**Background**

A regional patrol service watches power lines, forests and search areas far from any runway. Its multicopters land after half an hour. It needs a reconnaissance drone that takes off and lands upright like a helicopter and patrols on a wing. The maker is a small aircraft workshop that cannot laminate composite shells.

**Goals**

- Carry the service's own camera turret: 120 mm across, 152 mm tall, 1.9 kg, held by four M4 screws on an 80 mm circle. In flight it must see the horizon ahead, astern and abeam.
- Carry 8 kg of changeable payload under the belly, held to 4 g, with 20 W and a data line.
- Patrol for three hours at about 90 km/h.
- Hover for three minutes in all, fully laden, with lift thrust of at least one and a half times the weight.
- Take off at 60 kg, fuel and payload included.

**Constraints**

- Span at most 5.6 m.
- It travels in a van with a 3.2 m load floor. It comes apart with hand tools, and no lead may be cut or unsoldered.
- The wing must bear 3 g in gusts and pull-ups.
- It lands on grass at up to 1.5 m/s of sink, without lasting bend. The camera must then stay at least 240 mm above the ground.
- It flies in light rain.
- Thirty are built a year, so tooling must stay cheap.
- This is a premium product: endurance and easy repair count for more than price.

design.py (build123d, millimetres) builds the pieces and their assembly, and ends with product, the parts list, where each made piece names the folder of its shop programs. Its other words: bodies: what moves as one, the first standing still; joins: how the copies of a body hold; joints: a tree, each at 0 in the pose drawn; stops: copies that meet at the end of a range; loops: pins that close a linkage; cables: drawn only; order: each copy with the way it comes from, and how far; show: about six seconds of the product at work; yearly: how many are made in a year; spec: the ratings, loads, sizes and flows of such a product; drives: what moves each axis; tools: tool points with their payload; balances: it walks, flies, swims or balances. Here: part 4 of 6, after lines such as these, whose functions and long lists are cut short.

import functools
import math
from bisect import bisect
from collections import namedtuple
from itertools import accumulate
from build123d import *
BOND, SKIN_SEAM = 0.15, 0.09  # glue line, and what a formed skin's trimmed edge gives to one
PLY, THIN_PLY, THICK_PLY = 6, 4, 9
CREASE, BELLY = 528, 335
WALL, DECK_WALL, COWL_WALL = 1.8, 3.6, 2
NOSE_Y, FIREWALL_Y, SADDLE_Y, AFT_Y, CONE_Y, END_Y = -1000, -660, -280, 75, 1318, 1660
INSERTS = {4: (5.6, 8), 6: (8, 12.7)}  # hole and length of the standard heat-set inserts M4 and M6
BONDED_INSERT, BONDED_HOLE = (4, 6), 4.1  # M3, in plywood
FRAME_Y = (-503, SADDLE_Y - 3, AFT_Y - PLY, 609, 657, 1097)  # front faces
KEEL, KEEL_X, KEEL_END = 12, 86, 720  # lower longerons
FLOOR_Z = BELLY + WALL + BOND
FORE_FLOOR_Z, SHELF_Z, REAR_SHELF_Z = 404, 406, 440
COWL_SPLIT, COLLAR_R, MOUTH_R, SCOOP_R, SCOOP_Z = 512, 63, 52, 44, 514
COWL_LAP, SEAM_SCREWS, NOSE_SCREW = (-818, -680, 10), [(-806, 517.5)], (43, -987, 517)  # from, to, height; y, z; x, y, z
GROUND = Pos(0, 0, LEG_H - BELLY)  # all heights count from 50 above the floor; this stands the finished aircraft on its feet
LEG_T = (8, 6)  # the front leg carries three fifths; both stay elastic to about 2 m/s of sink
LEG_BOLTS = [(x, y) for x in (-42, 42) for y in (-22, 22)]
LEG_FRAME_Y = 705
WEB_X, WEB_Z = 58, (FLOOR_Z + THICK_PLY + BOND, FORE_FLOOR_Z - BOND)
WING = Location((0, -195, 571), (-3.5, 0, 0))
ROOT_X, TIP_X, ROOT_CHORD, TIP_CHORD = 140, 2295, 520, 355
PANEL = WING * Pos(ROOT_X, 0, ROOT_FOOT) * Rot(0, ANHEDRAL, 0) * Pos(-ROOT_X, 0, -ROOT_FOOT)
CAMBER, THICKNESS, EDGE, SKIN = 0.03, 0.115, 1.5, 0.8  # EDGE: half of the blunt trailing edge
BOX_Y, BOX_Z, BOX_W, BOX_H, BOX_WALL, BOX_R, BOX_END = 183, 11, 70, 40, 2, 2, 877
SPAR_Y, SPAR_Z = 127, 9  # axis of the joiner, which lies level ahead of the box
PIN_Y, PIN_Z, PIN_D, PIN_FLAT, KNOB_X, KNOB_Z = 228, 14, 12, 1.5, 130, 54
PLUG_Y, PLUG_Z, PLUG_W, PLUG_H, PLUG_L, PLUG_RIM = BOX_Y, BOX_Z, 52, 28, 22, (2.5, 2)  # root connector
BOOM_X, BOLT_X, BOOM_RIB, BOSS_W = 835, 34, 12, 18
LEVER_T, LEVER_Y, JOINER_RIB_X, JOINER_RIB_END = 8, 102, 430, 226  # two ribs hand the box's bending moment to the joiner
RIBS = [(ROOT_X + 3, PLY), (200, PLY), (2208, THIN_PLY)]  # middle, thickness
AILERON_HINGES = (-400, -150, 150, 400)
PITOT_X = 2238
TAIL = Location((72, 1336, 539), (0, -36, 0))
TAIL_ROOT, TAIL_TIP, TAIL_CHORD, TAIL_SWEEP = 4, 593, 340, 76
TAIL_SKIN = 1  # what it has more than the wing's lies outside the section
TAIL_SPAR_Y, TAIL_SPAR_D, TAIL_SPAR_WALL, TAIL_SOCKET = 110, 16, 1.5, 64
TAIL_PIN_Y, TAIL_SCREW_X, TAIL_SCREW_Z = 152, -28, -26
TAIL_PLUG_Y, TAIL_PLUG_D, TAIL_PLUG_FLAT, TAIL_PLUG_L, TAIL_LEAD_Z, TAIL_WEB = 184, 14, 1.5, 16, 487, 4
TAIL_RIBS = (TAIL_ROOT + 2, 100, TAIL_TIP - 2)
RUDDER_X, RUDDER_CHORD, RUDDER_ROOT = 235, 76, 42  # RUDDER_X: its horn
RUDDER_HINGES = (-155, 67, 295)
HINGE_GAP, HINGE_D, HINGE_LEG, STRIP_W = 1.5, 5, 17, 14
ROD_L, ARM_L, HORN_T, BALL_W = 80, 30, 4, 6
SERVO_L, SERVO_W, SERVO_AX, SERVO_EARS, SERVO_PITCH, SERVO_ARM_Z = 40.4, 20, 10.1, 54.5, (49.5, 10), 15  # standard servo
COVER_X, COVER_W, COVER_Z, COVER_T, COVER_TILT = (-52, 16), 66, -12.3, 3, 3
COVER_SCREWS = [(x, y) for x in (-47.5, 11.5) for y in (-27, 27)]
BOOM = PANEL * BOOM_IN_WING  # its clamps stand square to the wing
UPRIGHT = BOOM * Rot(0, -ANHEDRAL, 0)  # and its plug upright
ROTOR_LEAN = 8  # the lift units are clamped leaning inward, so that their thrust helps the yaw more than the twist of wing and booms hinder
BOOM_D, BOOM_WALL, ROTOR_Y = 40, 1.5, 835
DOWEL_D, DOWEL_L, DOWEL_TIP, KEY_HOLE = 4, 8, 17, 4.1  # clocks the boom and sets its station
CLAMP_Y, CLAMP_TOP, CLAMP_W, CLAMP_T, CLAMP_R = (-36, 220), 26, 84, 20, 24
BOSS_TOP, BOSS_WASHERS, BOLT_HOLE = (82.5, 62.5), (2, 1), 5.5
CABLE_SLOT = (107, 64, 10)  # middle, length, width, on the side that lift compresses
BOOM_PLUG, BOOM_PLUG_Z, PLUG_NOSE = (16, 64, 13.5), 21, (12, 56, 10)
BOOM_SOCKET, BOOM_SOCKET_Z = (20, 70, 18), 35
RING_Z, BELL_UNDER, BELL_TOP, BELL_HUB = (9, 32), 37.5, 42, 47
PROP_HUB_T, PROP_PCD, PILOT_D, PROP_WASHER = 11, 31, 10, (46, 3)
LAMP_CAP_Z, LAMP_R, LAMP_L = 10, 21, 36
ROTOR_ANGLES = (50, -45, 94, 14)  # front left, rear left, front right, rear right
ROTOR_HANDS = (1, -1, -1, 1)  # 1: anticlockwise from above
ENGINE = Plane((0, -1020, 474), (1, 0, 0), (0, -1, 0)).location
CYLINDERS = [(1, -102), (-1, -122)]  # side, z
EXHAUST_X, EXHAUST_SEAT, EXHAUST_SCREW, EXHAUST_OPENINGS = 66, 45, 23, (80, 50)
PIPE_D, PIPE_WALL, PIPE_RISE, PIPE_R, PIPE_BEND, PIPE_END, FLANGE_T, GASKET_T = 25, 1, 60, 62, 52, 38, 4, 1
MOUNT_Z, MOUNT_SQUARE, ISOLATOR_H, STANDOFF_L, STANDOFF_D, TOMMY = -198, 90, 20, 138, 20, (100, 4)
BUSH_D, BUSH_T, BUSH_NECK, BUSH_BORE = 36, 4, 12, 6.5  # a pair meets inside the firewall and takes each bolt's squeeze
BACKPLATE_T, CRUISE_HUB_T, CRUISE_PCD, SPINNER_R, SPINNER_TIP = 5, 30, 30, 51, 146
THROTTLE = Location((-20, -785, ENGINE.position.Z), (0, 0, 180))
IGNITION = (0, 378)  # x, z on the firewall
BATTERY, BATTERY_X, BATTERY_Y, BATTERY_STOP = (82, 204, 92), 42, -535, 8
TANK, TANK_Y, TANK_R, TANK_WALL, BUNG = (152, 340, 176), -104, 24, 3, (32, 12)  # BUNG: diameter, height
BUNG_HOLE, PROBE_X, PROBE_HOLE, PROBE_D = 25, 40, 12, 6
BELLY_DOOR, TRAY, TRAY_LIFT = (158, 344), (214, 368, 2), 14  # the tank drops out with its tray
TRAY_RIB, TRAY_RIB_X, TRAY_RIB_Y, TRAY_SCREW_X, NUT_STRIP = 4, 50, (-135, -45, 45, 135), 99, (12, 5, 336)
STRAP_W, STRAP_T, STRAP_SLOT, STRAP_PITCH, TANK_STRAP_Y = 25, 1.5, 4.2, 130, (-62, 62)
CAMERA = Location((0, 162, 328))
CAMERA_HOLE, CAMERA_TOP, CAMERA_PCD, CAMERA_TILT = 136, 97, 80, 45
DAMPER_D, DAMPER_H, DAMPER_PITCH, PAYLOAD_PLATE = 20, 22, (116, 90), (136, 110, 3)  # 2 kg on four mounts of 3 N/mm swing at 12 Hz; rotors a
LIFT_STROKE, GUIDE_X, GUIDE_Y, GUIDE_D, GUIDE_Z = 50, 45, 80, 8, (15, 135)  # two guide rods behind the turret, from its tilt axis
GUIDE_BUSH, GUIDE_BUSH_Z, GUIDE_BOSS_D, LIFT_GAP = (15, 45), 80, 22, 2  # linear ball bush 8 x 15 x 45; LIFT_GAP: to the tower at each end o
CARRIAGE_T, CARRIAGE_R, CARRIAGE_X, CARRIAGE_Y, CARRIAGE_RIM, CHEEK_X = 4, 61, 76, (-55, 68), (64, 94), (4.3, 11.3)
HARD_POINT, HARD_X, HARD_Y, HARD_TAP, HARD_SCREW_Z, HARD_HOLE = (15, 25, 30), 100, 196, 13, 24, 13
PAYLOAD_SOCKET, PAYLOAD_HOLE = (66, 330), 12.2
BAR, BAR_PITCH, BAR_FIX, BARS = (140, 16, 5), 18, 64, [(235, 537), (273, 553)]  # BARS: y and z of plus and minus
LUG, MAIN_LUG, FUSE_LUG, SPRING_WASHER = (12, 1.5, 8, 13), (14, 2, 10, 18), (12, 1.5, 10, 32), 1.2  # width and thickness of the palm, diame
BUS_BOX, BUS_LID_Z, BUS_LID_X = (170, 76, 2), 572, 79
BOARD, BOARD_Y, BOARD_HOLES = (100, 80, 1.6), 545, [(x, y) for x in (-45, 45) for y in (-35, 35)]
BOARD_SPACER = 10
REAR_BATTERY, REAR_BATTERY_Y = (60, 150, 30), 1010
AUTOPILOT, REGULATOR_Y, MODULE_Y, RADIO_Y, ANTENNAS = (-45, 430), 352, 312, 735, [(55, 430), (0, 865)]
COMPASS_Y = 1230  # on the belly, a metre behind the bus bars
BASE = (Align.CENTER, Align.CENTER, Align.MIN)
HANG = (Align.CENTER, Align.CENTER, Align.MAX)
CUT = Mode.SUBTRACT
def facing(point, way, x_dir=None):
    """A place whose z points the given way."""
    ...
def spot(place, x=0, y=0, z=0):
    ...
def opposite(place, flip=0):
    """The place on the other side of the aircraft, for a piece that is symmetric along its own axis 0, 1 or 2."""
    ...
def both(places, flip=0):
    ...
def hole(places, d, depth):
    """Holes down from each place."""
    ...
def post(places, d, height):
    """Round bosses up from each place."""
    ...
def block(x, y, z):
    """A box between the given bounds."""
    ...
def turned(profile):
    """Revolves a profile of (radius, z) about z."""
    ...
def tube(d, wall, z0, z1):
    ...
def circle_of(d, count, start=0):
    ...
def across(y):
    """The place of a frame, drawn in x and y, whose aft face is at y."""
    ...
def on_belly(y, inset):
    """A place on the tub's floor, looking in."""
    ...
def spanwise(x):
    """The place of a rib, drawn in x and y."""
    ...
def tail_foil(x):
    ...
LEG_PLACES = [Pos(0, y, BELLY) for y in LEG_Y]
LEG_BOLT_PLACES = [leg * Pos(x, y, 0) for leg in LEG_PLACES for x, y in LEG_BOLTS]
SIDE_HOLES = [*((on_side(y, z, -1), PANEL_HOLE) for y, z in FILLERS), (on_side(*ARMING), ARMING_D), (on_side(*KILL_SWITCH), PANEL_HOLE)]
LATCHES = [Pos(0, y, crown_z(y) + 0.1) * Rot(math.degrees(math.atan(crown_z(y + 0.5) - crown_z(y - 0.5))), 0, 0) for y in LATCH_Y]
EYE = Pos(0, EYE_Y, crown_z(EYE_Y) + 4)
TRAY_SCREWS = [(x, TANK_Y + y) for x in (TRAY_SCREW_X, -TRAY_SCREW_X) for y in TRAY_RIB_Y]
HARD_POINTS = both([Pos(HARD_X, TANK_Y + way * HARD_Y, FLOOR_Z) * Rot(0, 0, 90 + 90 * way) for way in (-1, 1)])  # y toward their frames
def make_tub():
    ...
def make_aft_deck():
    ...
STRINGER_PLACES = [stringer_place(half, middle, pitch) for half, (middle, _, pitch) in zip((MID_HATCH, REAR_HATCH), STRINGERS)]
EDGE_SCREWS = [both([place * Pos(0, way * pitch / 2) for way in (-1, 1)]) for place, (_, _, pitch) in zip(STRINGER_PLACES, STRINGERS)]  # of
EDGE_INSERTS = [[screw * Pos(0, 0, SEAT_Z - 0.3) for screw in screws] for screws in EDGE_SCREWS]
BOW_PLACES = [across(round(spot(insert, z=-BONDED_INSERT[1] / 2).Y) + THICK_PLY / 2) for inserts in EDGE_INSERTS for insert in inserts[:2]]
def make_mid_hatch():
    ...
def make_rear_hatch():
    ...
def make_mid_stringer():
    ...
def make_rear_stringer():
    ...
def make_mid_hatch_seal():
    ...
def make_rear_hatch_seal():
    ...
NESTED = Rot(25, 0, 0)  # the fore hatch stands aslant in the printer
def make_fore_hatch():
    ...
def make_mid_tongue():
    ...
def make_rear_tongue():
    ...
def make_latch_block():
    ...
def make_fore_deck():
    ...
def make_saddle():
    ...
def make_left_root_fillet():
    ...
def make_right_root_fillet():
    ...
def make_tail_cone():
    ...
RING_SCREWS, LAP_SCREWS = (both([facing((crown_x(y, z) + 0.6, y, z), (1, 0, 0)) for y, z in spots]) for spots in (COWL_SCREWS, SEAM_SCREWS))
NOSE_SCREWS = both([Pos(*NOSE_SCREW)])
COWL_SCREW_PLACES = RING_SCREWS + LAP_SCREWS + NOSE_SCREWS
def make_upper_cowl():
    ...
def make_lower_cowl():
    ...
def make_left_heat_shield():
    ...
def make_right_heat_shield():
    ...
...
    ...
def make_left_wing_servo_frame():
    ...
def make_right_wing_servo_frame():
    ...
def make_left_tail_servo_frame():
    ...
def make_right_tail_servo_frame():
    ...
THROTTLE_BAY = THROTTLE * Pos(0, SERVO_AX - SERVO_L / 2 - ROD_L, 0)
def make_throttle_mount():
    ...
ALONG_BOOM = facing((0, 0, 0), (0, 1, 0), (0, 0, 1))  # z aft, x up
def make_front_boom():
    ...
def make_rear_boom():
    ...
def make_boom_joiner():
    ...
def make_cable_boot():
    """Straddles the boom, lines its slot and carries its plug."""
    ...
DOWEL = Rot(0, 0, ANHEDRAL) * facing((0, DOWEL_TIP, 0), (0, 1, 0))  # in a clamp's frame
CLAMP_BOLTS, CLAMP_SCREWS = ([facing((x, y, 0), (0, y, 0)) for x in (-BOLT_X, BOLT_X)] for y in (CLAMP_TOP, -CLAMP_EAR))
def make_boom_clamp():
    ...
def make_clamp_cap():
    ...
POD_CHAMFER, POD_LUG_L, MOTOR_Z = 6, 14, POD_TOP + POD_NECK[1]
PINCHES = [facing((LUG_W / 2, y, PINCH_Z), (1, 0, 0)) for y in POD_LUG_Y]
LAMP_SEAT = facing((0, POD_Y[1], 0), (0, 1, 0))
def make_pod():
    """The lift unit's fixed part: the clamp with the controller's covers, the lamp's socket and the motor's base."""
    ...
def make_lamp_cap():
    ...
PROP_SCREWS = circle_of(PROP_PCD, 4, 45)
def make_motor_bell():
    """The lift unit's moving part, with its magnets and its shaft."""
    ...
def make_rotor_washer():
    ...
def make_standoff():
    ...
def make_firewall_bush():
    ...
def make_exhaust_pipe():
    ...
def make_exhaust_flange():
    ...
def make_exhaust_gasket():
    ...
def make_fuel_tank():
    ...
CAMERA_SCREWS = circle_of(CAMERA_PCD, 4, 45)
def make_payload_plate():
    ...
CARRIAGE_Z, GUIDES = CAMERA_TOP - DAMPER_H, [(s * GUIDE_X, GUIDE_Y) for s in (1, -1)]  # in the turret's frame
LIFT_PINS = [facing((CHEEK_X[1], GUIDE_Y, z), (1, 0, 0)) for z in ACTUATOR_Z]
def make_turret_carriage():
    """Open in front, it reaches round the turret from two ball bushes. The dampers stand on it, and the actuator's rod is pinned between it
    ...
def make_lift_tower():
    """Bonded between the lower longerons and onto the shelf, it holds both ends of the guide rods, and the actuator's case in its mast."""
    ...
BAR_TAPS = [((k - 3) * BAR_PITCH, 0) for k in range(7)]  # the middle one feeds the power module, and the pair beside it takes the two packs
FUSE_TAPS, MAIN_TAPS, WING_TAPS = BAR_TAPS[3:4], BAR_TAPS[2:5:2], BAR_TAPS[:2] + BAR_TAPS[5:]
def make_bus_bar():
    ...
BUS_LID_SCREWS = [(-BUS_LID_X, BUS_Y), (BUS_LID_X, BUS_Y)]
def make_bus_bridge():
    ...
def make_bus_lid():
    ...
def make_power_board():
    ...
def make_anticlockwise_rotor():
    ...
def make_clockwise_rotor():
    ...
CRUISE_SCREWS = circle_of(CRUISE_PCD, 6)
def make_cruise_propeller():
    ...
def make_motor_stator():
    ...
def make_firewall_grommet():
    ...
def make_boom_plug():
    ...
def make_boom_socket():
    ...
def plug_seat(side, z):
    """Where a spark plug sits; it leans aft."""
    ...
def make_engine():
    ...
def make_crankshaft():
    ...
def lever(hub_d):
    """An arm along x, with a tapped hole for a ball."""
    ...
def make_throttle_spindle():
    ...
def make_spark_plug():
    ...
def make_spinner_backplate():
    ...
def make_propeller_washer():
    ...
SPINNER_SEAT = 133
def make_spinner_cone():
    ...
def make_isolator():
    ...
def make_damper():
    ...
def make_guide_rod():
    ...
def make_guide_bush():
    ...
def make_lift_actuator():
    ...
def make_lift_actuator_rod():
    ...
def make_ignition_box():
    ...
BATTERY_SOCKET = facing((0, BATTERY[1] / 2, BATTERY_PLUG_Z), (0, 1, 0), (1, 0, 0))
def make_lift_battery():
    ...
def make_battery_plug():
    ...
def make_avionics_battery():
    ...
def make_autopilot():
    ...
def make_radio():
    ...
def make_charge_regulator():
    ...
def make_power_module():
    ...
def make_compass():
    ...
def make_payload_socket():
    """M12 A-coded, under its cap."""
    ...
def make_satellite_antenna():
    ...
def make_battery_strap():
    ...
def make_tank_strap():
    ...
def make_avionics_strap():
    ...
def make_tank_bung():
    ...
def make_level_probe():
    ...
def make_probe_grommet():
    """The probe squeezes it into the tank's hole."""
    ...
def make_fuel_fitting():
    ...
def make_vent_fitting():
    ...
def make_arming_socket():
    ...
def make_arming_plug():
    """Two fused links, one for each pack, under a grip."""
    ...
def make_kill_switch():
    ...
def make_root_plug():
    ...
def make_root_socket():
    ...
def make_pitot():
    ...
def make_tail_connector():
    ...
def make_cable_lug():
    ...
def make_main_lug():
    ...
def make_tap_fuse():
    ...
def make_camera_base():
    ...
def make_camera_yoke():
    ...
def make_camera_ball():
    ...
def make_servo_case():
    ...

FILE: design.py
def make_servo_output():
    with BuildPart() as output:
        extrude(Plane.XY.offset(SERVO_ARM_Z) * lever(10), HORN_T / 2, both=True)
        post([Pos(0, 0, 5.8)], 5.9, SERVO_ARM_Z - 5.8)
        post([Pos(0, 0, SERVO_ARM_Z + HORN_T / 2)], 5.4, 1.5)
    return output.part


ROD_END_L, ROD_END_THREAD, ROD_NUT_H = 21, 10, 2.4


def make_rod_end():
    with BuildPart() as body:
        Cylinder(6, 3.6, rotation=(90, 0, 0))
        post([Pos(0, 0, -ROD_END_L)], 5.6, ROD_END_L - 5)
        hole([Pos(0, 0, ROD_END_THREAD - ROD_END_L)], 3, ROD_END_THREAD)
        Sphere(4, mode=CUT)
    return body.part


def make_rod_end_ball():
    with BuildPart() as ball:
        Sphere(3.96, rotation=(90, 0, 0))
        Box(10, BALL_W, 10, mode=Mode.INTERSECT)
        Cylinder(1.52, 10, rotation=(90, 0, 0), mode=CUT)
    return ball.part


PUSHROD_L = ROD_L - 2 * ROD_END_L + 18


def make_pushrod():
    with BuildPart() as rod:
        Cylinder(1.5, PUSHROD_L, align=HANG)
    return rod.part


def make_fixed_hinge_leg():
    with BuildPart() as leg:
        post([facing((0, -2.8, 0), (0, -1, 0))], HINGE_D, HINGE_LEG - 2.8)
        add([block(x, (-3, 1.2), (-1.1, 1.1)) for x in ((-1.6, -0.8), (0.8, 1.6))])
        Cylinder(0.5, 3.2, rotation=(0, 90, 0))
    return leg.part


def make_moving_hinge_leg():
    with BuildPart() as leg:
        post([facing((0, 2.8, 0), (0, 1, 0))], HINGE_D, HINGE_LEG - 2.8)
        add(block((-0.7, 0.7), (-1.2, 3), (-1.1, 1.1)))
        Cylinder(0.53, 2, rotation=(0, 90, 0), mode=CUT)
    return leg.part


# ---------------------------------------------------------------- fasteners
CAP_HEAD, BUTTON_HEAD, PAN_HEAD = {3: 5.5, 4: 7, 5: 8.5, 6: 10}, {3: 5.7, 4: 7.6, 6: 10.5}, {2.2: 4.2, 2.9: 5.5, 3.5: 6.6}


def screw(d, length, head, height, dome=0.1):
    with BuildPart() as part:
        turned([(0, -length), (0.38 * d, -length), (d / 2, 0.12 * d - length), (d / 2, 0), (head / 2, 0), (head / 2, height * (1 - dome)), (head / 2 - height * dome, height), (0, height)])
        with BuildSketch(Plane.XY.offset(height)):
            RegularPolygon(0.35 * d, 6, major_radius=False)
        extrude(amount=-height / 2, mode=CUT)
    return part.part


def make_cap_screw(d, length):
    return screw(d, length, CAP_HEAD[d], d)


def make_button_screw(d, length):
    return screw(d, length, BUTTON_HEAD[d], 0.55 * d, 0.75)


def make_tapping_screw(d, length):
    return screw(d, length, PAN_HEAD[d], 0.8 * d, 0.4)


def make_knob_screw(d, length, head, height):
    with BuildPart() as part:
        turned([(0, -length), (d / 2, -length), (d / 2, 0), (head / 2, 0), (head / 2, height - 1), (head / 2 - 1, height), (0, height)])
        with Locations((0, 0, height)), PolarLocations(head / 2, 12):
            Cylinder(head / 20, 0.6 * height, align=HANG, mode=CUT)
    return part.part


def make_eye_bolt():
    with BuildPart() as eye:
        turned([(0, -10), (3, -10), (3, 0), (8, 0), (8, 3), (4, 6), (0, 6)])
        with Locations((0, 0, 13)):
            Torus(7, 2.4, rotation=(0, 90, 0))
    return eye.part


def make_insert(d, outside, length):
    """As it sits in its hole, the knurl melted in."""
    return tube(outside, (outside - d) / 2, -length, 0)


def make_bow_insert():
    outside, length = BONDED_INSERT
    return tube(outside, (outside - 3) / 2, -length, 0)


def make_dowel():
    with BuildPart() as pin:
        Cylinder(DOWEL_D / 2, DOWEL_L, align=BASE)
        chamfer(pin.edges().filter_by(GeomType.CIRCLE), 0.5)
    return pin.part


def make_washer(d, bore, thickness):
    return tube(d, (d - bore) / 2, 0, thickness)


def make_spring_washer():
    with BuildPart() as washer:
        add(make_washer(9.2, 5.1, SPRING_WASHER))
        with Locations(Location((4.6, 0, SPRING_WASHER / 2), (30, 0, 0))):  # the slanting split
            Box(4.6, 0.3, 5, mode=CUT)
    return washer.part


def make_tee_nut():
    with BuildPart() as nut:
        turned([(3, -7.7), (3.85, -7.7), (3.85, 0), (9.5, 0), (9.5, 1.3), (3, 1.3)])
        hole([Pos(x, y, 1.3) for x, y in circle_of(14, 4)], 2.5, 1.3)  # the glue keys into these
    return nut.part


def make_lock_nut(d, flats, hexagon, height):
    with BuildPart() as nut:
        add(make_nut(d, flats, hexagon))
        add(make_washer(flats - 0.5, d, height))
    return nut.part


def make_nut(d, flats, height):
    with BuildPart() as nut:
        with BuildSketch():
            RegularPolygon(flats / 2, 6, major_radius=False)
            Circle(d / 2, mode=CUT)
        extrude(amount=height)
    return nut.part


def make_board_spacer():
    with BuildPart() as spacer:
        with BuildSketch():
            RegularPolygon(2.75, 6, major_radius=False)
            Circle(1.5, mode=CUT)
        extrude(amount=BOARD_SPACER)
    return spacer.part


# ---------------------------------------------------------------- where the copies go
# Lists run from the left side to the right, and on each side from front to rear.
def each(places, *moves):
    return [place * move for place in places for move in moves]


def at(points, z=0):
    return [Pos(x, y, z) for x, y in points]


UNDER = Rot(180, 0, 0)  # a screw that goes in from below
HERE, LEFT_TAIL, RIGHT_TAIL, MOUNTINGS, BOOMS = [Location()], [TAIL], [opposite(TAIL)], both([BOOM]), both([UPRIGHT])
PANELS, SPARS, BOXES = both([PANEL]), both([WING * spanwise(0) * Pos(SPAR_Y, SPAR_Z)], 1), both([PANEL * spanwise(0) * Pos(BOX_Y, BOX_Z)], 1)
ROOT_PLUG = WING * spanwise(ROOT_X) * Pos(PLUG_Y, PLUG_Z)
CLAMPS = both([BOOM * across(y) for y in CLAMP_Y], 2)
FRONT_BOLTS, REAR_BOLTS = (each(MOUNTINGS, Pos(-BOLT_X, y, 0), Pos(BOLT_X, y, 0)) for y in CLAMP_Y)
TAIL_PLUG = TAIL * spanwise(TAIL_ROOT) * Pos(TAIL_PLUG_Y, 0)
PODS = each(both([UPRIGHT * Rot(0, -ROTOR_LEAN, 0)]), Pos(0, -ROTOR_Y) * Rot(0, 0, 180), Pos(0, ROTOR_Y))
MOTORS = each(PODS, Pos(0, 0, MOTOR_Z))
ROTORS = [motor * Rot(0, 0, angle) for motor, angle in zip(MOTORS, ROTOR_ANGLES)]
FLAPS = [PANEL * AILERON, TAIL * RUDDER]
BAYS = each(FLAPS, SERVO_BAY)
SERVO_SEAT = facing((-SERVO_ARM_Z, SERVO_L / 2 - SERVO_AX, 0), (1, 0, 0), (0, 1, 0))
BALL_X = HORN_T / 2 + BALL_W / 2
ROD_ENDS = [facing((BALL_X, y, -ARM_L), (0, way, 0), (0, 0, 1)) for y, way in ((-ROD_L, -1), (0, 1))]  # at the servo, at the horn
HINGES = both([flap * Pos(x, 0, 0) for flap, xs in zip(FLAPS, (AILERON_HINGES, RUDDER_HINGES)) for x in xs])
PORTS = [ENGINE * facing((s * EXHAUST_X, EXHAUST_SEAT, z), (0, 1, 0), (s, 0, 0)) for s, z in CYLINDERS]
FLANGES = each(PORTS, Pos(0, 0, GASKET_T))
PORT_SCREWS = each(PORTS, Pos(0, -EXHAUST_SCREW), Pos(0, EXHAUST_SCREW))
MOUNTS = each([ENGINE], *at(STANDOFFS, MOUNT_Z - ISOLATOR_H - STANDOFF_L))
AILERON_SKINS, RUDDER_SKINS = (each([flap], *flap_faces(section)) for flap, section in zip(FLAPS, (AILERON_SECTION, RUDDER_SECTION)))
SHELF_TOP, REAR_SHELF_TOP, TANK_Z = SHELF_Z + THIN_PLY, REAR_SHELF_Z + THIN_PLY, BELLY + TRAY_LIFT
FORE_FLOOR_TOP = FORE_FLOOR_Z + PLY
BATTERIES = both([Pos(BATTERY_X, BATTERY_Y, FORE_FLOOR_TOP)])
BUS_BARS = [Pos(0, y, z) for y, z in BARS]
LUG_TOPS = each(BUS_BARS, *(Pos(x, y, BAR[2] + (MAIN_LUG if (x, y) in MAIN_TAPS else FUSE_LUG if (x, y) in FUSE_TAPS else LUG)[1]) for x, y in BAR_TAPS))
SPACERS = each([Pos(0, BOARD_Y, SHELF_TOP)], *at(BOARD_HOLES))
FITTINGS = [place for place, _ in SIDE_HOLES]
PLATE_TOP = CAMERA_TOP + PAYLOAD_PLATE[2]


def linked(moves, flip, frames=FLAPS, throttle=THROTTLE):
    """Places in the five linkages: left aileron and ruddervator, right aileron and ruddervator, throttle."""
    return both(each(frames, *moves), flip) + each([throttle], *moves)


def on_tail_skin(x, y):
    top = rib_depth(*tail_foil(RUDDER_X + x), RUDDER.position.Y + y - 2)[1] + TAIL_SKIN + 2 * BOND
    return TAIL * RUDDER * Pos(x, y, top)


BOW_NAMES = [f"{end} bow {k}" for end in ("Mid", "Rear") for k in (1, 2)]
PLACES = {
    **dict.fromkeys(("Tub", "Fore deck", "Saddle", "Aft deck", "Left root fillet", "Right root fillet", "Tail cone", "Upper cowl", "Lower cowl", "Cowl ring",
                     "Mid hatch", "Rear hatch", "Mid tongue", "Rear tongue", "Latch block", "Bus bridge", "Bus lid",
                     "Mid hatch seal", "Rear hatch seal", "Left heat shield", "Right heat shield"), HERE),
    "Fore hatch": [NESTED.inverse()],
    "Firewall": [across(FIREWALL_Y + THICK_PLY)],
    **{f"Frame {k + 1}": [across(y + PLY)] for k, y in enumerate(FRAME_Y)},
    "Leg frame": [across(LEG_FRAME_Y + PLY)],
    **{name: [place] for name, place in zip(BOW_NAMES, BOW_PLACES)},
    "Mid stringer": both([STRINGER_PLACES[0] * spanwise(0)], 2),
    "Rear stringer": both([STRINGER_PLACES[1] * spanwise(0)], 2),
    "Edge screw, nylon patch": each(EDGE_SCREWS[0] + EDGE_SCREWS[1], Pos(0, 0, 0.1)),
    "Bow insert": EDGE_INSERTS[0] + EDGE_INSERTS[1],
    "Upper longeron": both([Pos(0, 0, CREASE)], 2),
    "Lower longeron": both([Pos(KEEL_X, 0, FLOOR_Z + KEEL / 2) * across(KEEL_END)]),
    "Battery floor": [Pos(0, 0, FORE_FLOOR_Z)],
    "Battery stop": [Pos(0, BATTERY_Y + s * (BATTERY[1] / 2 + 0.3 + BATTERY_STOP / 2), FORE_FLOOR_TOP) for s in (-1, 1)],
    "Tank tray": [Pos(0, TANK_Y, BELLY)],
    "Nut strip": both([Pos(TRAY_SCREW_X, TANK_Y, FLOOR_Z)]),
    "Tray screw, nylon patch": each(at(TRAY_SCREWS, BELLY - TRAY[2] - 2), UNDER),
    "Equipment shelf": [Pos(0, 0, SHELF_Z)],
    "Rear shelf": [Pos(0, 0, REAR_SHELF_Z)],
    "Front leg": LEG_PLACES[:1],
    "Rear leg": LEG_PLACES[1:],
    "Front leg plate": each(LEG_PLACES[:1], Pos(0, 0, WALL + BOND)),
    "Rear leg plate": each(LEG_PLACES[1:], Pos(0, 0, WALL + BOND)),
    **dict.fromkeys(("Front leg web", "Rear leg web"), both([spanwise(WEB_X)], 2)),
    "Hard point": HARD_POINTS,
    "Hard point screw, thread lock": each(HARD_POINTS, facing((0, HARD_FACE + BOND + PLY, HARD_SCREW_Z), (0, 1, 0))),
    "Payload socket": [Pos(*PAYLOAD_SOCKET, BELLY)],
    "Socket nut": [Pos(*PAYLOAD_SOCKET, BELLY + WALL)],
    "Leg bolt, nylon patch": [leg_ * Pos(x, y, -t) * UNDER for leg_, t in zip(LEG_PLACES, LEG_T) for x, y in LEG_BOLTS],
    "Tee nut": each(LEG_BOLT_PLACES, Pos(0, 0, WALL + BOND + THICK_PLY)),
    "Hatch screw": LATCHES,
    "Hatch insert": each(LATCHES, Pos(0, 0, -WALL - 0.25)),
    "Cowl screw, thread lock": COWL_SCREW_PLACES,
    "Cowl insert": each(RING_SCREWS + LAP_SCREWS, Pos(0, 0, -4)) + each(NOSE_SCREWS, Pos(0, 0, COWL_SPLIT - NOSE_SCREW[2])),
    "Eye bolt": [EYE],
    "Eye insert": [EYE],
    "Joiner sleeve": SPARS[:1],
    "Wing joiner": SPARS[:1],
    "Root socket": both([ROOT_PLUG * Pos(0, 0, -BOND)], 1),
    "Tail socket": both([TAIL_PLUG * Pos(0, 0, -BOND)], 1),
    "Wing lock screw": both([WING * Pos(KNOB_X, PIN_Y, KNOB_Z)]),
    "Tail lock screw, thread lock": both([TAIL * Pos(TAIL_SCREW_X, TAIL_PIN_Y, TAIL_SCREW_Z) * UNDER]),

    **{f"{side} {name}": [place] for side, place in zip(("Left", "Right"), PANELS)
       for name in ("upper wing skin", "lower wing skin", "tip cap", "wing servo frame", "socket carrier", "inner core", "outer core")},
    **{f"Wing rib {k + 1}": both([PANEL * spanwise(x)], 2) for k, (x, _) in enumerate(RIBS)},
    **{name: both([PANEL * spanwise(x)], 2) for name, x in zip(("Root lever", "Joiner rib", "Inner boom rib", "Outer boom rib"), (LEVER_X, JOINER_RIB_X, *BOLTS_X))},
    "Box spar": BOXES,
    "Root block": each(BOXES, Pos(0, 0, ROOT_X)),
    "Inner spar block": each(BOXES, Pos(0, 0, SPAR_BLOCKS_X[0])),
    "Outer spar block": each(BOXES, Pos(0, 0, SPAR_BLOCKS_X[1])),
    "Outer spar": each(BOXES, OUTER_SPAR),
    "Wing sleeve": SPARS,
    **dict.fromkeys(("Stop block", "Joiner buffer"), each(SPARS, Pos(0, 0, SLEEVE_END))),
    "Wing lock pin": both([WING * spanwise(0) * Pos(PIN_Y, PIN_Z)], 1),
    "Root plug": both([ROOT_PLUG * UNDER], 1),
    "Pitot mount": PANELS[1:],
    "Pitot probe": each(PANELS[1:], facing((-PITOT_X, PITOT_NOSE - SKIN, 0), (0, -1, 0))),
    "Wing hinge spar": both(FLAPS[:1]),
    "Aileron": both(FLAPS[:1]),
    "Lower aileron skin": both(AILERON_SKINS[:1]),
    "Upper aileron skin": both(AILERON_SKINS[1:]),

    **dict.fromkeys(("Left upper tail skin", "Left lower tail skin", "Left tail servo frame"), LEFT_TAIL),
    **dict.fromkeys(("Right upper tail skin", "Right lower tail skin", "Right tail servo frame"), RIGHT_TAIL),
    **{f"Tail rib {k + 1}": both([TAIL * spanwise(x)], 2) for k, x in enumerate(TAIL_RIBS)},
    "Tail spar": both([TAIL * spanwise(0) * Pos(TAIL_SPAR_Y, 0)], 1),
    "Tail lock pin": both([TAIL * spanwise(0) * Pos(TAIL_PIN_Y, 0)], 1),
    "Tail plug": both([TAIL_PLUG * UNDER], 1),
    "Tail hinge spar": both(FLAPS[1:], 2),
    "Ruddervator": both(FLAPS[1:], 2),
    "Lower ruddervator skin": both(RUDDER_SKINS[:1], 2),
    "Upper ruddervator skin": both(RUDDER_SKINS[1:], 2),
    "Tail core": both([TAIL], 2),
    "Hinge screw": both([on_tail_skin(x, y) for x, y in HINGE_SCREWS]),

    "Fixed hinge leg": HINGES,
    "Moving hinge leg": HINGES,
    "Horn": both(each(FLAPS, spanwise(0)), 2),
    "Servo cover": both(BAYS, 1),
    "Servo cover screw": both(each(BAYS, *each(at(COVER_SCREWS, COVER_Z - COVER_T), UNDER))),
    "Servo case": linked([SERVO_SEAT], 1, BAYS, THROTTLE_BAY),
    "Servo screw": linked([facing((2.5 - SERVO_ARM_Z, y, z), (1, 0, 0)) for y, z in EAR_SCREWS], 0, BAYS, THROTTLE_BAY),
    "Servo output": linked([facing((-SERVO_ARM_Z, -ROD_L, 0), (1, 0, 0), (0, 0, -1))], 1),
    "Pushrod": linked([facing((BALL_X, (PUSHROD_L - ROD_L) / 2, -ARM_L), (0, 1, 0), (0, 0, 1))], 1),
    "Rod end": linked(ROD_ENDS, 1),
    "Rod end ball": linked(ROD_ENDS, 1),
    "Rod nut": linked(each(ROD_ENDS, Pos(0, 0, -ROD_END_L - ROD_NUT_H)), 1),
    "Ball screw, thread lock": linked([facing((BALL_X + BALL_W / 2, y, -ARM_L), (1, 0, 0)) for y in (-ROD_L, 0)], 0),

    **dict.fromkeys(("Front boom", "Boom joiner", "Rear boom"), each(BOOMS, ALONG_BOOM)),
    "Boom clamp": CLAMPS,
    "Clamp cap": CLAMPS,
    "Clamp dowel": each(CLAMPS, DOWEL),
    "Clamp screw, thread lock": each(CLAMPS, *CLAMP_SCREWS),
    "Cable boot": BOOMS,
    "Boom plug": each(BOOMS, Pos(0, CABLE_SLOT[0], BOOM_PLUG_Z)),
    "Boom socket": each(BOOMS, Pos(0, CABLE_SLOT[0], BOOM_SOCKET_Z)),
    "Washer plate": each(MOUNTINGS, Pos(0, CLAMP_Y[0], BOSS_TOP[0])),
    "Boom washer": each(REAR_BOLTS, Pos(0, 0, BOSS_TOP[1])),
    "Front boom bolt, nylon patch": each(FRONT_BOLTS, Pos(0, 0, BOSS_TOP[0] + BOSS_WASHERS[0])),
    "Rear boom bolt, nylon patch": each(REAR_BOLTS, Pos(0, 0, BOSS_TOP[1] + BOSS_WASHERS[1])),
    "Pod": PODS,
    "Pod screw, thread lock": each(PODS, *PINCHES),
    "Lamp cap": each(PODS, LAMP_SEAT * Pos(0, 0, LAMP_CAP_Z)),
    "Motor stator": MOTORS,
    "Motor bell": ROTORS,
    "Anticlockwise rotor": [rotor * Pos(0, 0, BELL_HUB) for rotor, hand in zip(ROTORS, ROTOR_HANDS) if hand > 0],
    "Clockwise rotor": [rotor * Pos(0, 0, BELL_HUB) for rotor, hand in zip(ROTORS, ROTOR_HANDS) if hand < 0],
    "Rotor washer": each(ROTORS, Pos(0, 0, BELL_HUB + PROP_HUB_T)),
    "Rotor screw, thread lock": each(ROTORS, *at(PROP_SCREWS, BELL_HUB + PROP_HUB_T + PROP_WASHER[1])),

    **dict.fromkeys(("Engine", "Crankshaft", "Spinner backplate", "Spinner cone"), [ENGINE]),
    "Throttle spindle": [THROTTLE * facing((0, 0, 0), (1, 0, 0), (0, 0, -1))],
    "Spark plug": [ENGINE * plug_seat(s, z) for s, z in CYLINDERS],
    "Standoff": MOUNTS,
    "Isolator": each(MOUNTS, Pos(0, 0, STANDOFF_L)),
    "Firewall bush": each(MOUNTS, Pos(0, 0, -BUSH_T), Pos(0, 0, -BUSH_T - THICK_PLY) * UNDER),
    "Firewall bolt, thread lock": each(MOUNTS, Pos(0, 0, -THICK_PLY - 2 * BUSH_T) * UNDER),
    "Firewall grommet": each([across(FIREWALL_Y)], *at(FIREWALL_PORTS)),
    "Exhaust gasket": PORTS,
    "Exhaust flange": FLANGES,
    "Exhaust pipe": FLANGES,
    "Exhaust spring washer": each(PORT_SCREWS, Pos(0, 0, GASKET_T + FLANGE_T)),
    "Exhaust screw": each(PORT_SCREWS, Pos(0, 0, GASKET_T + FLANGE_T + SPRING_WASHER)),
    "Cruise propeller": [ENGINE * Pos(0, 0, BACKPLATE_T)],
    "Propeller washer": [ENGINE * Pos(0, 0, BACKPLATE_T + CRUISE_HUB_T)],
    "Propeller bolt, thread lock": each([ENGINE], *at(CRUISE_SCREWS, BACKPLATE_T + CRUISE_HUB_T + 4)),
    "Spinner bolt, thread lock": [ENGINE * Pos(0, 0, SPINNER_SEAT)],
    "Throttle mount": [THROTTLE_BAY],
    "Ignition box": [across(FIREWALL_Y) * Pos(*IGNITION)],
    "Firewall screw": each([across(FIREWALL_Y)], *at(IGNITION_SCREWS + THROTTLE_SCREWS, 4)),

    "Fuel tank": [Pos(0, TANK_Y, TANK_Z)],
    "Tank bung": [Pos(0, TANK_Y, TANK_Z + TANK[2] + BUNG[1])],
    **dict.fromkeys(("Level probe", "Probe grommet"), [Pos(PROBE_X, TANK_Y, TANK_Z + TANK[2])]),
    "Tank strap": [Pos(0, TANK_Y + y, TANK_Z) for y in TANK_STRAP_Y],
    "Fuel fitting": FITTINGS[:1],
    "Vent fitting": FITTINGS[1:2],
    "Fitting nut": each(FITTINGS[:2], Pos(0, 0, -WALL) * UNDER),
    "Arming socket": FITTINGS[2:3],
    "Arming plug": each(FITTINGS[2:3], Pos(0, 0, 3)),
    "Kill switch": each(FITTINGS[3:], Pos(0, 0, -WALL)),
    "Switch nut": FITTINGS[3:],
    "Lift battery": BATTERIES,
    "Battery plug": each(BATTERIES, BATTERY_SOCKET),
    "Battery strap": [Pos(0, y, FORE_FLOOR_TOP) for _, y in BATTERY_STRAPS],
    "Avionics battery": [Pos(0, REAR_BATTERY_Y, REAR_SHELF_TOP)],
    "Avionics strap": [Pos(0, REAR_BATTERY_Y, REAR_SHELF_TOP)],
    "Bus bar": BUS_BARS,
    "Bar screw": each(BUS_BARS, Pos(-BAR_FIX, 0, BAR[2]), Pos(BAR_FIX, 0, BAR[2])),
    "Cable lug": each(BUS_BARS, *at(WING_TAPS, BAR[2])),
    "Main lug": each(BUS_BARS, *at(MAIN_TAPS, BAR[2])),
    "Tap fuse": each(BUS_BARS, *at(FUSE_TAPS, BAR[2])),
    "Lug spring washer": LUG_TOPS,
    "Lug screw": each(LUG_TOPS, Pos(0, 0, SPRING_WASHER)),
    "Lid screw": at(BUS_LID_SCREWS, BUS_LID_Z + BUS_BOX[2]),
    "Power board": [Pos(0, BOARD_Y, SHELF_TOP + BOARD_SPACER)],
    "Board spacer": SPACERS,
    "Board screw, thread lock": each(SPACERS, Pos(0, 0, BOARD_SPACER + BOARD[2])),
    "Spacer screw, thread lock": each(SPACERS, Pos(0, 0, -THIN_PLY) * UNDER),
    "Autopilot": [Pos(*AUTOPILOT, SHELF_TOP)],
    "Charge regulator": [Pos(0, REGULATOR_Y, SHELF_TOP)],
    "Power module": [Pos(0, MODULE_Y, SHELF_TOP)],
    "Radio": [Pos(0, RADIO_Y, REAR_SHELF_TOP)],
    "Satellite antenna": [Pos(*ANTENNAS[0], SHELF_TOP), Pos(*ANTENNAS[1], REAR_SHELF_TOP)],
    "Compass": [on_belly(COMPASS_Y, WALL + BOND)],
    **dict.fromkeys(("Lift tower", "Turret carriage"), [CAMERA]),
    "Guide rod": each([CAMERA], *at(GUIDES, GUIDE_Z[0])),
    "Guide bush": each([CAMERA], *at(GUIDES, GUIDE_BUSH_Z)),

    **dict.fromkeys(("Lift actuator", "Lift actuator rod"), [CAMERA * Pos(0, GUIDE_Y)]),
    "Actuator bolt": each([CAMERA], *LIFT_PINS),
    "Actuator nut": each([CAMERA], *each(LIFT_PINS, Pos(0, 0, -2 * CHEEK_X[1]) * UNDER)),
    "Damper": each([CAMERA], *at(DAMPERS, CARRIAGE_Z)),
    "Damper screw, thread lock": each([CAMERA], *each(at(DAMPERS, CARRIAGE_Z - CARRIAGE_T), UNDER), *at(DAMPERS, PLATE_TOP)),
    "Payload plate": [CAMERA * Pos(0, 0, CAMERA_TOP)],
    "Camera screw, thread lock": each([CAMERA], *at(CAMERA_SCREWS, PLATE_TOP)),
    "Camera base": [CAMERA],
    "Camera yoke": [CAMERA],
    "Camera ball": [CAMERA * Rot(CAMERA_TILT, 0, 0)],
}


def copies(piece, name):
    return [GROUND * place * piece for place in PLACES[name]]


if __name__ == "__main__":
    assembly = Compound(children=[
        *copies(make_tub(), "Tub"),  # Tub
        *copies(make_fore_deck(), "Fore deck"),  # Fore deck
        *copies(make_saddle(), "Saddle"),  # Saddle
        *copies(make_aft_deck(), "Aft deck"),  # Aft deck
        *copies(make_left_root_fillet(), "Left root fillet"),  # Left root fillet
        *copies(make_right_root_fillet(), "Right root fillet"),  # Right root fillet
        *copies(make_tail_cone(), "Tail cone"),  # Tail cone
        *copies(make_upper_cowl(), "Upper cowl"),  # Upper cowl
        *copies(make_lower_cowl(), "Lower cowl"),  # Lower cowl
        *copies(make_cowl_ring(), "Cowl ring"),  # Cowl ring
        *copies(make_left_heat_shield(), "Left heat shield"),  # Left heat shield
        *copies(make_right_heat_shield(), "Right heat shield"),  # Right heat shield
        *copies(make_mid_hatch(), "Mid hatch"),  # Mid hatch
        *copies(make_rear_hatch(), "Rear hatch"),  # Rear hatch
        *copies(make_mid_tongue(), "Mid tongue"),  # Mid tongue
        *copies(make_rear_tongue(), "Rear tongue"),  # Rear tongue
        *copies(make_latch_block(), "Latch block"),  # Latch block
        *copies(make_mid_hatch_seal(), "Mid hatch seal"),  # Mid hatch seal
        *copies(make_rear_hatch_seal(), "Rear hatch seal"),  # Rear hatch seal
        *copies(make_bus_bridge(), "Bus bridge"),  # Bus bridge
        *copies(make_bus_lid(), "Bus lid"),  # Bus lid
        *copies(make_fore_hatch(), "Fore hatch"),  # Fore hatch
        *copies(make_firewall(), "Firewall"),  # Firewall
        *copies(make_frame_1(), "Frame 1"),  # Frame 1
        *copies(make_frame_2(), "Frame 2"),  # Frame 2
        *copies(make_frame_3(), "Frame 3"),  # Frame 3
        *copies(make_frame_4(), "Frame 4"),  # Frame 4
        *copies(make_frame_5(), "Frame 5"),  # Frame 5
        *copies(make_frame_6(), "Frame 6"),  # Frame 6
        *copies(make_leg_frame(), "Leg frame"),  # Leg frame
        *copies(make_mid_bow_1(), "Mid bow 1"),  # Mid bow 1
        *copies(make_mid_bow_2(), "Mid bow 2"),  # Mid bow 2
        *copies(make_rear_bow_1(), "Rear bow 1"),  # Rear bow 1
        *copies(make_rear_bow_2(), "Rear bow 2"),  # Rear bow 2
        *copies(make_mid_stringer(), "Mid stringer"),  # Mid stringer
        *copies(make_rear_stringer(), "Rear stringer"),  # Rear stringer
        *copies(make_button_screw(3, 20), "Edge screw, nylon patch"),  # Edge screw, nylon patch
        *copies(make_bow_insert(), "Bow insert"),  # Bow insert
        *copies(make_upper_longeron(), "Upper longeron"),  # Upper longeron
        *copies(make_lower_longeron(), "Lower longeron"),  # Lower longeron
        *copies(make_battery_floor(), "Battery floor"),  # Battery floor
        *copies(make_battery_stop(), "Battery stop"),  # Battery stop
        *copies(make_tank_tray(), "Tank tray"),  # Tank tray
        *copies(make_nut_strip(), "Nut strip"),  # Nut strip
        *copies(make_button_screw(4, 12), "Tray screw, nylon patch"),  # Tray screw, nylon patch
        *copies(make_equipment_shelf(), "Equipment shelf"),  # Equipment shelf
        *copies(make_rear_shelf(), "Rear shelf"),  # Rear shelf
        *copies(make_front_leg(), "Front leg"),  # Front leg
        *copies(make_rear_leg(), "Rear leg"),  # Rear leg
        *copies(make_front_leg_plate(), "Front leg plate"),  # Front leg plate
        *copies(make_rear_leg_plate(), "Rear leg plate"),  # Rear leg plate
        *copies(make_front_leg_web(), "Front leg web"),  # Front leg web
        *copies(make_rear_leg_web(), "Rear leg web"),  # Rear leg web
        *copies(make_hard_point(), "Hard point"),  # Hard point
        *copies(make_button_screw(4, 16), "Hard point screw, thread lock"),  # Hard point screw, thread lock
        *copies(make_payload_socket(), "Payload socket"),  # Payload socket
        *copies(make_nut(12, 18, 6), "Socket nut"),  # Socket nut
        *copies(make_button_screw(6, 20), "Leg bolt, nylon patch"),  # Leg bolt, nylon patch
        *copies(make_tee_nut(), "Tee nut"),  # Tee nut
        *copies(make_knob_screw(4, 10, 9, 12), "Hatch screw"),  # Hatch screw
        *copies(make_insert(4, *INSERTS[4]), "Hatch insert"),  # Hatch insert
        *copies(make_button_screw(3, 10), "Cowl screw, thread lock"),  # Cowl screw, thread lock
        *copies(make_insert(3, 4, 4), "Cowl insert"),  # Cowl insert
        *copies(make_eye_bolt(), "Eye bolt"),  # Eye bolt
        *copies(make_insert(6, *INSERTS[6]), "Eye insert"),  # Eye insert
        *copies(make_joiner_sleeve(), "Joiner sleeve"),  # Joiner sleeve
        *copies(make_wing_joiner(), "Wing joiner"),  # Wing joiner
        *copies(make_root_socket(), "Root socket"),  # Root socket
        *copies(make_tail_connector(), "Tail socket"),  # Tail socket
        *copies(make_knob_screw(5, 45, 13, 16), "Wing lock screw"),  # Wing lock screw
        *copies(make_cap_screw(5, 30), "Tail lock screw, thread lock"),  # Tail lock screw, thread lock
        *copies(make_left_upper_wing_skin(), "Left upper wing skin"),  # Left upper wing skin
        *copies(make_left_lower_wing_skin(), "Left lower wing skin"),  # Left lower wing skin
        *copies(make_right_upper_wing_skin(), "Right upper wing skin"),  # Right upper wing skin
        *copies(make_right_lower_wing_skin(), "Right lower wing skin"),  # Right lower wing skin
        *copies(make_left_tip_cap(), "Left tip cap"),  # Left tip cap
        *copies(make_right_tip_cap(), "Right tip cap"),  # Right tip cap
        *copies(make_left_wing_servo_frame(), "Left wing servo frame"),  # Left wing servo frame
        *copies(make_right_wing_servo_frame(), "Right wing servo frame"),  # Right wing servo frame
        *copies(make_pitot_mount(), "Pitot mount"),  # Pitot mount
        *copies(make_wing_rib_1(), "Wing rib 1"),  # Wing rib 1
        *copies(make_wing_rib_2(), "Wing rib 2"),  # Wing rib 2
        *copies(make_wing_rib_3(), "Wing rib 3"),  # Wing rib 3
        *copies(make_inner_boom_rib(), "Inner boom rib"),  # Inner boom rib
        *copies(make_outer_boom_rib(), "Outer boom rib"),  # Outer boom rib
        *copies(make_left_socket_carrier(), "Left socket carrier"),  # Left socket carrier
        *copies(make_right_socket_carrier(), "Right socket carrier"),  # Right socket carrier
        *copies(make_boom_socket(), "Boom socket"),  # Boom socket
        *copies(make_root_lever(), "Root lever"),  # Root lever
        *copies(make_joiner_rib(), "Joiner rib"),  # Joiner rib
        *copies(make_box_spar(), "Box spar"),  # Box spar
        *copies(make_wing_sleeve(), "Wing sleeve"),  # Wing sleeve
        *copies(make_outer_spar(), "Outer spar"),  # Outer spar
        *copies(make_root_block(), "Root block"),  # Root block
        *copies(make_stop_block(), "Stop block"),  # Stop block
        *copies(make_joiner_buffer(), "Joiner buffer"),  # Joiner buffer
        *copies(make_inner_spar_block(), "Inner spar block"),  # Inner spar block
        *copies(make_outer_spar_block(), "Outer spar block"),  # Outer spar block
        *copies(make_left_inner_core(), "Left inner core"),  # Left inner core
        *copies(make_left_outer_core(), "Left outer core"),  # Left outer core
        *copies(make_right_inner_core(), "Right inner core"),  # Right inner core
        *copies(make_right_outer_core(), "Right outer core"),  # Right outer core
        *copies(make_wing_lock_pin(), "Wing lock pin"),  # Wing lock pin
        *copies(make_root_plug(), "Root plug"),  # Root plug
        *copies(make_pitot(), "Pitot probe"),  # Pitot probe
        *copies(make_wing_hinge_spar(), "Wing hinge spar"),  # Wing hinge spar
        *copies(make_aileron(), "Aileron"),  # Aileron
        *copies(make_lower_aileron_skin(), "Lower aileron skin"),  # Lower aileron skin
        *copies(make_upper_aileron_skin(), "Upper aileron skin"),  # Upper aileron skin
        *copies(make_left_upper_tail_skin(), "Left upper tail skin"),  # Left upper tail skin
        *copies(make_left_lower_tail_skin(), "Left lower tail skin"),  # Left lower tail skin
        *copies(make_left_tail_servo_frame(), "Left tail servo frame"),  # Left tail servo frame
        *copies(make_right_upper_tail_skin(), "Right upper tail skin"),  # Right upper tail skin
        *copies(make_right_lower_tail_skin(), "Right lower tail skin"),  # Right lower tail skin
        *copies(make_right_tail_servo_frame(), "Right tail servo frame"),  # Right tail servo frame
        *copies(make_tail_rib_1(), "Tail rib 1"),  # Tail rib 1
        *copies(make_tail_rib_2(), "Tail rib 2"),  # Tail rib 2
        *copies(make_tail_rib_3(), "Tail rib 3"),  # Tail rib 3
        *copies(make_tail_core(), "Tail core"),  # Tail core
        *copies(make_tail_spar(), "Tail spar"),  # Tail spar
        *copies(make_tail_lock_pin(), "Tail lock pin"),  # Tail lock pin
        *copies(make_tail_connector(), "Tail plug"),  # Tail plug
        *copies(make_tail_hinge_spar(), "Tail hinge spar"),  # Tail hinge spar
        *copies(make_ruddervator(), "Ruddervator"),  # Ruddervator
        *copies(make_lower_ruddervator_skin(), "Lower ruddervator skin"),  # Lower ruddervator skin
        *copies(make_upper_ruddervator_skin(), "Upper ruddervator skin"),  # Upper ruddervator skin
        *copies(make_tapping_screw(2.2, 6.5), "Hinge screw"),  # Hinge screw
        *copies(make_fixed_hinge_leg(), "Fixed hinge leg"),  # Fixed hinge leg
        *copies(make_moving_hinge_leg(), "Moving hinge leg"),  # Moving hinge leg
        *copies(make_horn(), "Horn"),  # Horn
        *copies(make_servo_cover(), "Servo cover"),  # Servo cover
        *copies(make_tapping_screw(2.9, 9.5), "Servo cover screw"),  # Servo cover screw
        *copies(make_servo_case(), "Servo case"),  # Servo case
        *copies(make_tapping_screw(2.9, 9.5), "Servo screw"),  # Servo screw
        *copies(make_servo_output(), "Servo output"),  # Servo output
        *copies(make_pushrod(), "Pushrod"),  # Pushrod
        *copies(make_rod_end(), "Rod end"),  # Rod end
        *copies(make_rod_end_ball(), "Rod end ball"),  # Rod end ball
        *copies(make_nut(3, 5.5, ROD_NUT_H), "Rod nut"),  # Rod nut
        *copies(make_cap_screw(3, 10), "Ball screw, thread lock"),  # Ball screw, thread lock
        *copies(make_front_boom(), "Front boom"),  # Front boom
        *copies(make_boom_joiner(), "Boom joiner"),  # Boom joiner
        *copies(make_rear_boom(), "Rear boom"),  # Rear boom
        *copies(make_boom_clamp(), "Boom clamp"),  # Boom clamp
        *copies(make_clamp_cap(), "Clamp cap"),  # Clamp cap
        *copies(make_dowel(), "Clamp dowel"),  # Clamp dowel
        *copies(make_cap_screw(5, 16), "Clamp screw, thread lock"),  # Clamp screw, thread lock
        *copies(make_cable_boot(), "Cable boot"),  # Cable boot
        *copies(make_boom_plug(), "Boom plug"),  # Boom plug
        *copies(make_washer_plate(), "Washer plate"),  # Washer plate
        *copies(make_washer(15, 5.3, BOSS_WASHERS[1]), "Boom washer"),  # Boom washer
        *copies(make_cap_screw(5, 70), "Front boom bolt, nylon patch"),  # Front boom bolt, nylon patch
        *copies(make_cap_screw(5, 50), "Rear boom bolt, nylon patch"),  # Rear boom bolt, nylon patch
        *copies(make_pod(), "Pod"),  # Pod
        *copies(make_cap_screw(4, 16), "Pod screw, thread lock"),  # Pod screw, thread lock
        *copies(make_lamp_cap(), "Lamp cap"),  # Lamp cap
        *copies(make_motor_stator(), "Motor stator"),  # Motor stator
        *copies(make_motor_bell(), "Motor bell"),  # Motor bell
        *copies(make_anticlockwise_rotor(), "Anticlockwise rotor"),  # Anticlockwise rotor
        *copies(make_clockwise_rotor(), "Clockwise rotor"),  # Clockwise rotor
        *copies(make_rotor_washer(), "Rotor washer"),  # Rotor washer
        *copies(make_cap_screw(4, 20), "Rotor screw, thread lock"),  # Rotor screw, thread lock
        *copies(make_engine(), "Engine"),  # Engine
        *copies(make_crankshaft(), "Crankshaft"),  # Crankshaft
        *copies(make_spinner_backplate(), "Spinner backplate"),  # Spinner backplate
        *copies(make_spinner_cone(), "Spinner cone"),  # Spinner cone
        *copies(make_throttle_spindle(), "Throttle spindle"),  # Throttle spindle
        *copies(make_spark_plug(), "Spark plug"),  # Spark plug
        *copies(make_standoff(), "Standoff"),  # Standoff
        *copies(make_isolator(), "Isolator"),  # Isolator
        *copies(make_firewall_bush(), "Firewall bush"),  # Firewall bush
        *copies(make_button_screw(6, 30), "Firewall bolt, thread lock"),  # Firewall bolt, thread lock
        *copies(make_firewall_grommet(), "Firewall grommet"),  # Firewall grommet
        *copies(make_exhaust_gasket(), "Exhaust gasket"),  # Exhaust gasket
        *copies(make_exhaust_flange(), "Exhaust flange"),  # Exhaust flange
        *copies(make_exhaust_pipe(), "Exhaust pipe"),  # Exhaust pipe
        *copies(make_spring_washer(), "Exhaust spring washer"),  # Exhaust spring washer
        *copies(make_cap_screw(5, 16), "Exhaust screw"),  # Exhaust screw
        *copies(make_cruise_propeller(), "Cruise propeller"),  # Cruise propeller
        *copies(make_propeller_washer(), "Propeller washer"),  # Propeller washer
        *copies(make_cap_screw(5, 50), "Propeller bolt, thread lock"),  # Propeller bolt, thread lock
        *copies(make_cap_screw(5, 35), "Spinner bolt, thread lock"),  # Spinner bolt, thread lock
        *copies(make_throttle_mount(), "Throttle mount"),  # Throttle mount
        *copies(make_ignition_box(), "Ignition box"),  # Ignition box
        *copies(make_tapping_screw(3.5, 13), "Firewall screw"),  # Firewall screw
        *copies(make_fuel_tank(), "Fuel tank"),  # Fuel tank
        *copies(make_tank_bung(), "Tank bung"),  # Tank bung
        *copies(make_level_probe(), "Level probe"),  # Level probe
        *copies(make_probe_grommet(), "Probe grommet"),  # Probe grommet
        *copies(make_tank_strap(), "Tank strap"),  # Tank strap
        *copies(make_fuel_fitting(), "Fuel fitting"),  # Fuel fitting
        *copies(make_vent_fitting(), "Vent fitting"),  # Vent fitting
        *copies(make_nut(6, 10, 3), "Fitting nut"),  # Fitting nut
        *copies(make_arming_socket(), "Arming socket"),  # Arming socket
        *copies(make_arming_plug(), "Arming plug"),  # Arming plug
        *copies(make_kill_switch(), "Kill switch"),  # Kill switch
        *copies(make_nut(6, 10, 3), "Switch nut"),  # Switch nut
        *copies(make_lift_battery(), "Lift battery"),  # Lift battery
        *copies(make_battery_plug(), "Battery plug"),  # Battery plug
        *copies(make_battery_strap(), "Battery strap"),  # Battery strap
        *copies(make_avionics_battery(), "Avionics battery"),  # Avionics battery
        *copies(make_avionics_strap(), "Avionics strap"),  # Avionics strap
        *copies(make_bus_bar(), "Bus bar"),  # Bus bar
        *copies(make_tapping_screw(3.5, 13), "Bar screw"),  # Bar screw
        *copies(make_cable_lug(), "Cable lug"),  # Cable lug
        *copies(make_main_lug(), "Main lug"),  # Main lug
        *copies(make_tap_fuse(), "Tap fuse"),  # Tap fuse
        *copies(make_spring_washer(), "Lug spring washer"),  # Lug spring washer
        *copies(make_cap_screw(5, 8), "Lug screw"),  # Lug screw
        *copies(make_tapping_screw(3.5, 13), "Lid screw"),  # Lid screw
        *copies(make_power_board(), "Power board"),  # Power board
        *copies(make_board_spacer(), "Board spacer"),  # Board spacer
        *copies(make_button_screw(3, 6), "Board screw, thread lock"),  # Board screw, thread lock
        *copies(make_button_screw(3, 8), "Spacer screw, thread lock"),  # Spacer screw, thread lock
        *copies(make_autopilot(), "Autopilot"),  # Autopilot
        *copies(make_charge_regulator(), "Charge regulator"),  # Charge regulator
        *copies(make_power_module(), "Power module"),  # Power module
        *copies(make_radio(), "Radio"),  # Radio
        *copies(make_satellite_antenna(), "Satellite antenna"),  # Satellite antenna
        *copies(make_compass(), "Compass"),  # Compass
        *copies(make_lift_tower(), "Lift tower"),  # Lift tower
        *copies(make_guide_rod(), "Guide rod"),  # Guide rod
        *copies(make_guide_bush(), "Guide bush"),  # Guide bush
        *copies(make_lift_actuator(), "Lift actuator"),  # Lift actuator
        *copies(make_lift_actuator_rod(), "Lift actuator rod"),  # Lift actuator rod
        *copies(make_cap_screw(4, 30), "Actuator bolt"),  # Actuator bolt
        *copies(make_lock_nut(4, 7, 3.2, 5), "Actuator nut"),  # Actuator nut
        *copies(make_turret_carriage(), "Turret carriage"),  # Turret carriage
        *copies(make_damper(), "Damper"),  # Damper
        *copies(make_button_screw(4, 8), "Damper screw, thread lock"),  # Damper screw, thread lock
        *copies(make_payload_plate(), "Payload plate"),  # Payload plate
        *copies(make_button_screw(4, 10), "Camera screw, thread lock"),  # Camera screw, thread lock
        *copies(make_camera_base(), "Camera base"),  # Camera base
        *copies(make_camera_yoke(), "Camera yoke"),  # Camera yoke
        *copies(make_camera_ball(), "Camera ball"),  # Camera ball
    ])


# ---------------------------------------------------------------- product
GREY, BLACK, CARBON = "#d3d7de paint", "black anodised", "#55565a plastic"
ASA, NYLON, ALLOY, HARD_ALLOY = "ASA", "PA12", "aluminium 6061-T6", "aluminium 7075-T6"
SIDES = ("left", "right")
ROTOR_NAMES = [f"{end} {side} rotor" for side in SIDES for end in ("front", "rear")]
LINKAGES = ["left aileron", "left ruddervator", "right aileron", "right ruddervator", "throttle"]
THROWS = [20, 25, 20, 25, 37]


def made(material, finish, *names):
    return {name: {"folder": name.lower().replace(" ", "_"), "material": material, "finish": finish} for name in names}


def standard(size, *names, finish="blackened steel"):
    return {name: {"bought": size, "finish": finish} for name in names}


def unit(sold_as, material, finish, grams, *threads):
    return {"bought": sold_as, "material": material, "finish": finish, "grams": grams, **({"threads": list(threads)} if threads else {})}


def thread(d, place, length, male=False, pitch=None):
    """A thread that runs down from a place."""
    return {"male": male, "d": d, "pitch": pitch or {3: 0.5, 4: 0.7, 5: 0.8, 6: 1, 8: 1.25, 10: 1}[d], "from": list(spot(place)), "to": list(spot(place, z=-length))}


def of(name, part=0, parts=1):
    """The names of a piece's copies: all, or one of several equal shares."""
    share = len(PLACES[name]) // parts
    return [f"{name}-{k + 1}" for k in range(part * share, (part + 1) * share)]


def place_of(copy):
    name, number = copy.rsplit("-", 1)
    return PLACES[name][int(number) - 1]


def handed(name, s):
    return [f"{SIDES[s].capitalize()} {name}-1"]


def rotor_of(k):
    return [f"{'Anticlockwise' if ROTOR_HANDS[k] > 0 else 'Clockwise'} rotor-{k // 2 + 1}"]


def hinges_of(name, k):
    """The hinges of the k-th flap."""
    mine = of(name, k // 2, 2)
    return mine[len(AILERON_HINGES):] if k % 2 else mine[:len(AILERON_HINGES)]


def flap_of(k):
    return of("Throttle spindle") if k == 4 else of("Ruddervator" if k % 2 else "Aileron", k // 2, 2)


def flap_skins(k):
    return [copy for half in ("Lower", "Upper") for copy in of(f"{half} {'ruddervator' if k % 2 else 'aileron'} skin", k // 2, 2)]


def joined(how, firsts, *seconds):
    """Joins each of firsts to the one copy, or to its share of the copies, of each list in seconds."""
    return [[a, b, how] for others in seconds for i, a in enumerate(firsts)
            for b in (others[i * len(others) // len(firsts):(i + 1) * len(others) // len(firsts)] or [others[i * len(others) // len(firsts)]])]


ENGINE_NAME = "two-stroke flat twin petrol motor 120 cc, 9 kW at 7500 rpm, with carburettor, Hall pickup and 150 W alternator"
LIFT_UNIT = "integrated drone propulsion unit for a 40 tube: brushless motor 100 rpm/V with its 150 A controller, tube clamp, lamp and leads, 14S 52 V, 28 kg of thrust, 7.9 N m"
SERVO_NAME = "digital servo 40 x 20, steel gears, 7.4 V, 3.2 N m, 4.3 A at stall, with 30 mm arm"
ROD_END_NAME = "ball link M3, ball 8 x 6"
CAMERA_NAME = "two-axis camera turret 120, zoom and thermal, brushless motors with encoders and slip ring, 7.4 V 15 W"
ACTUATOR_NAME = "micro linear actuator 15 x 15, stroke 50, 210:1 gear motor and self-locking lead screw, 80 N, 6.5 mm/s, with servo input and end switches, 7.4 V 0.5 A"
BALL_THREAD = lambda z: thread(3, Pos(ARM_L, 0, z + HORN_T / 2), HORN_T)
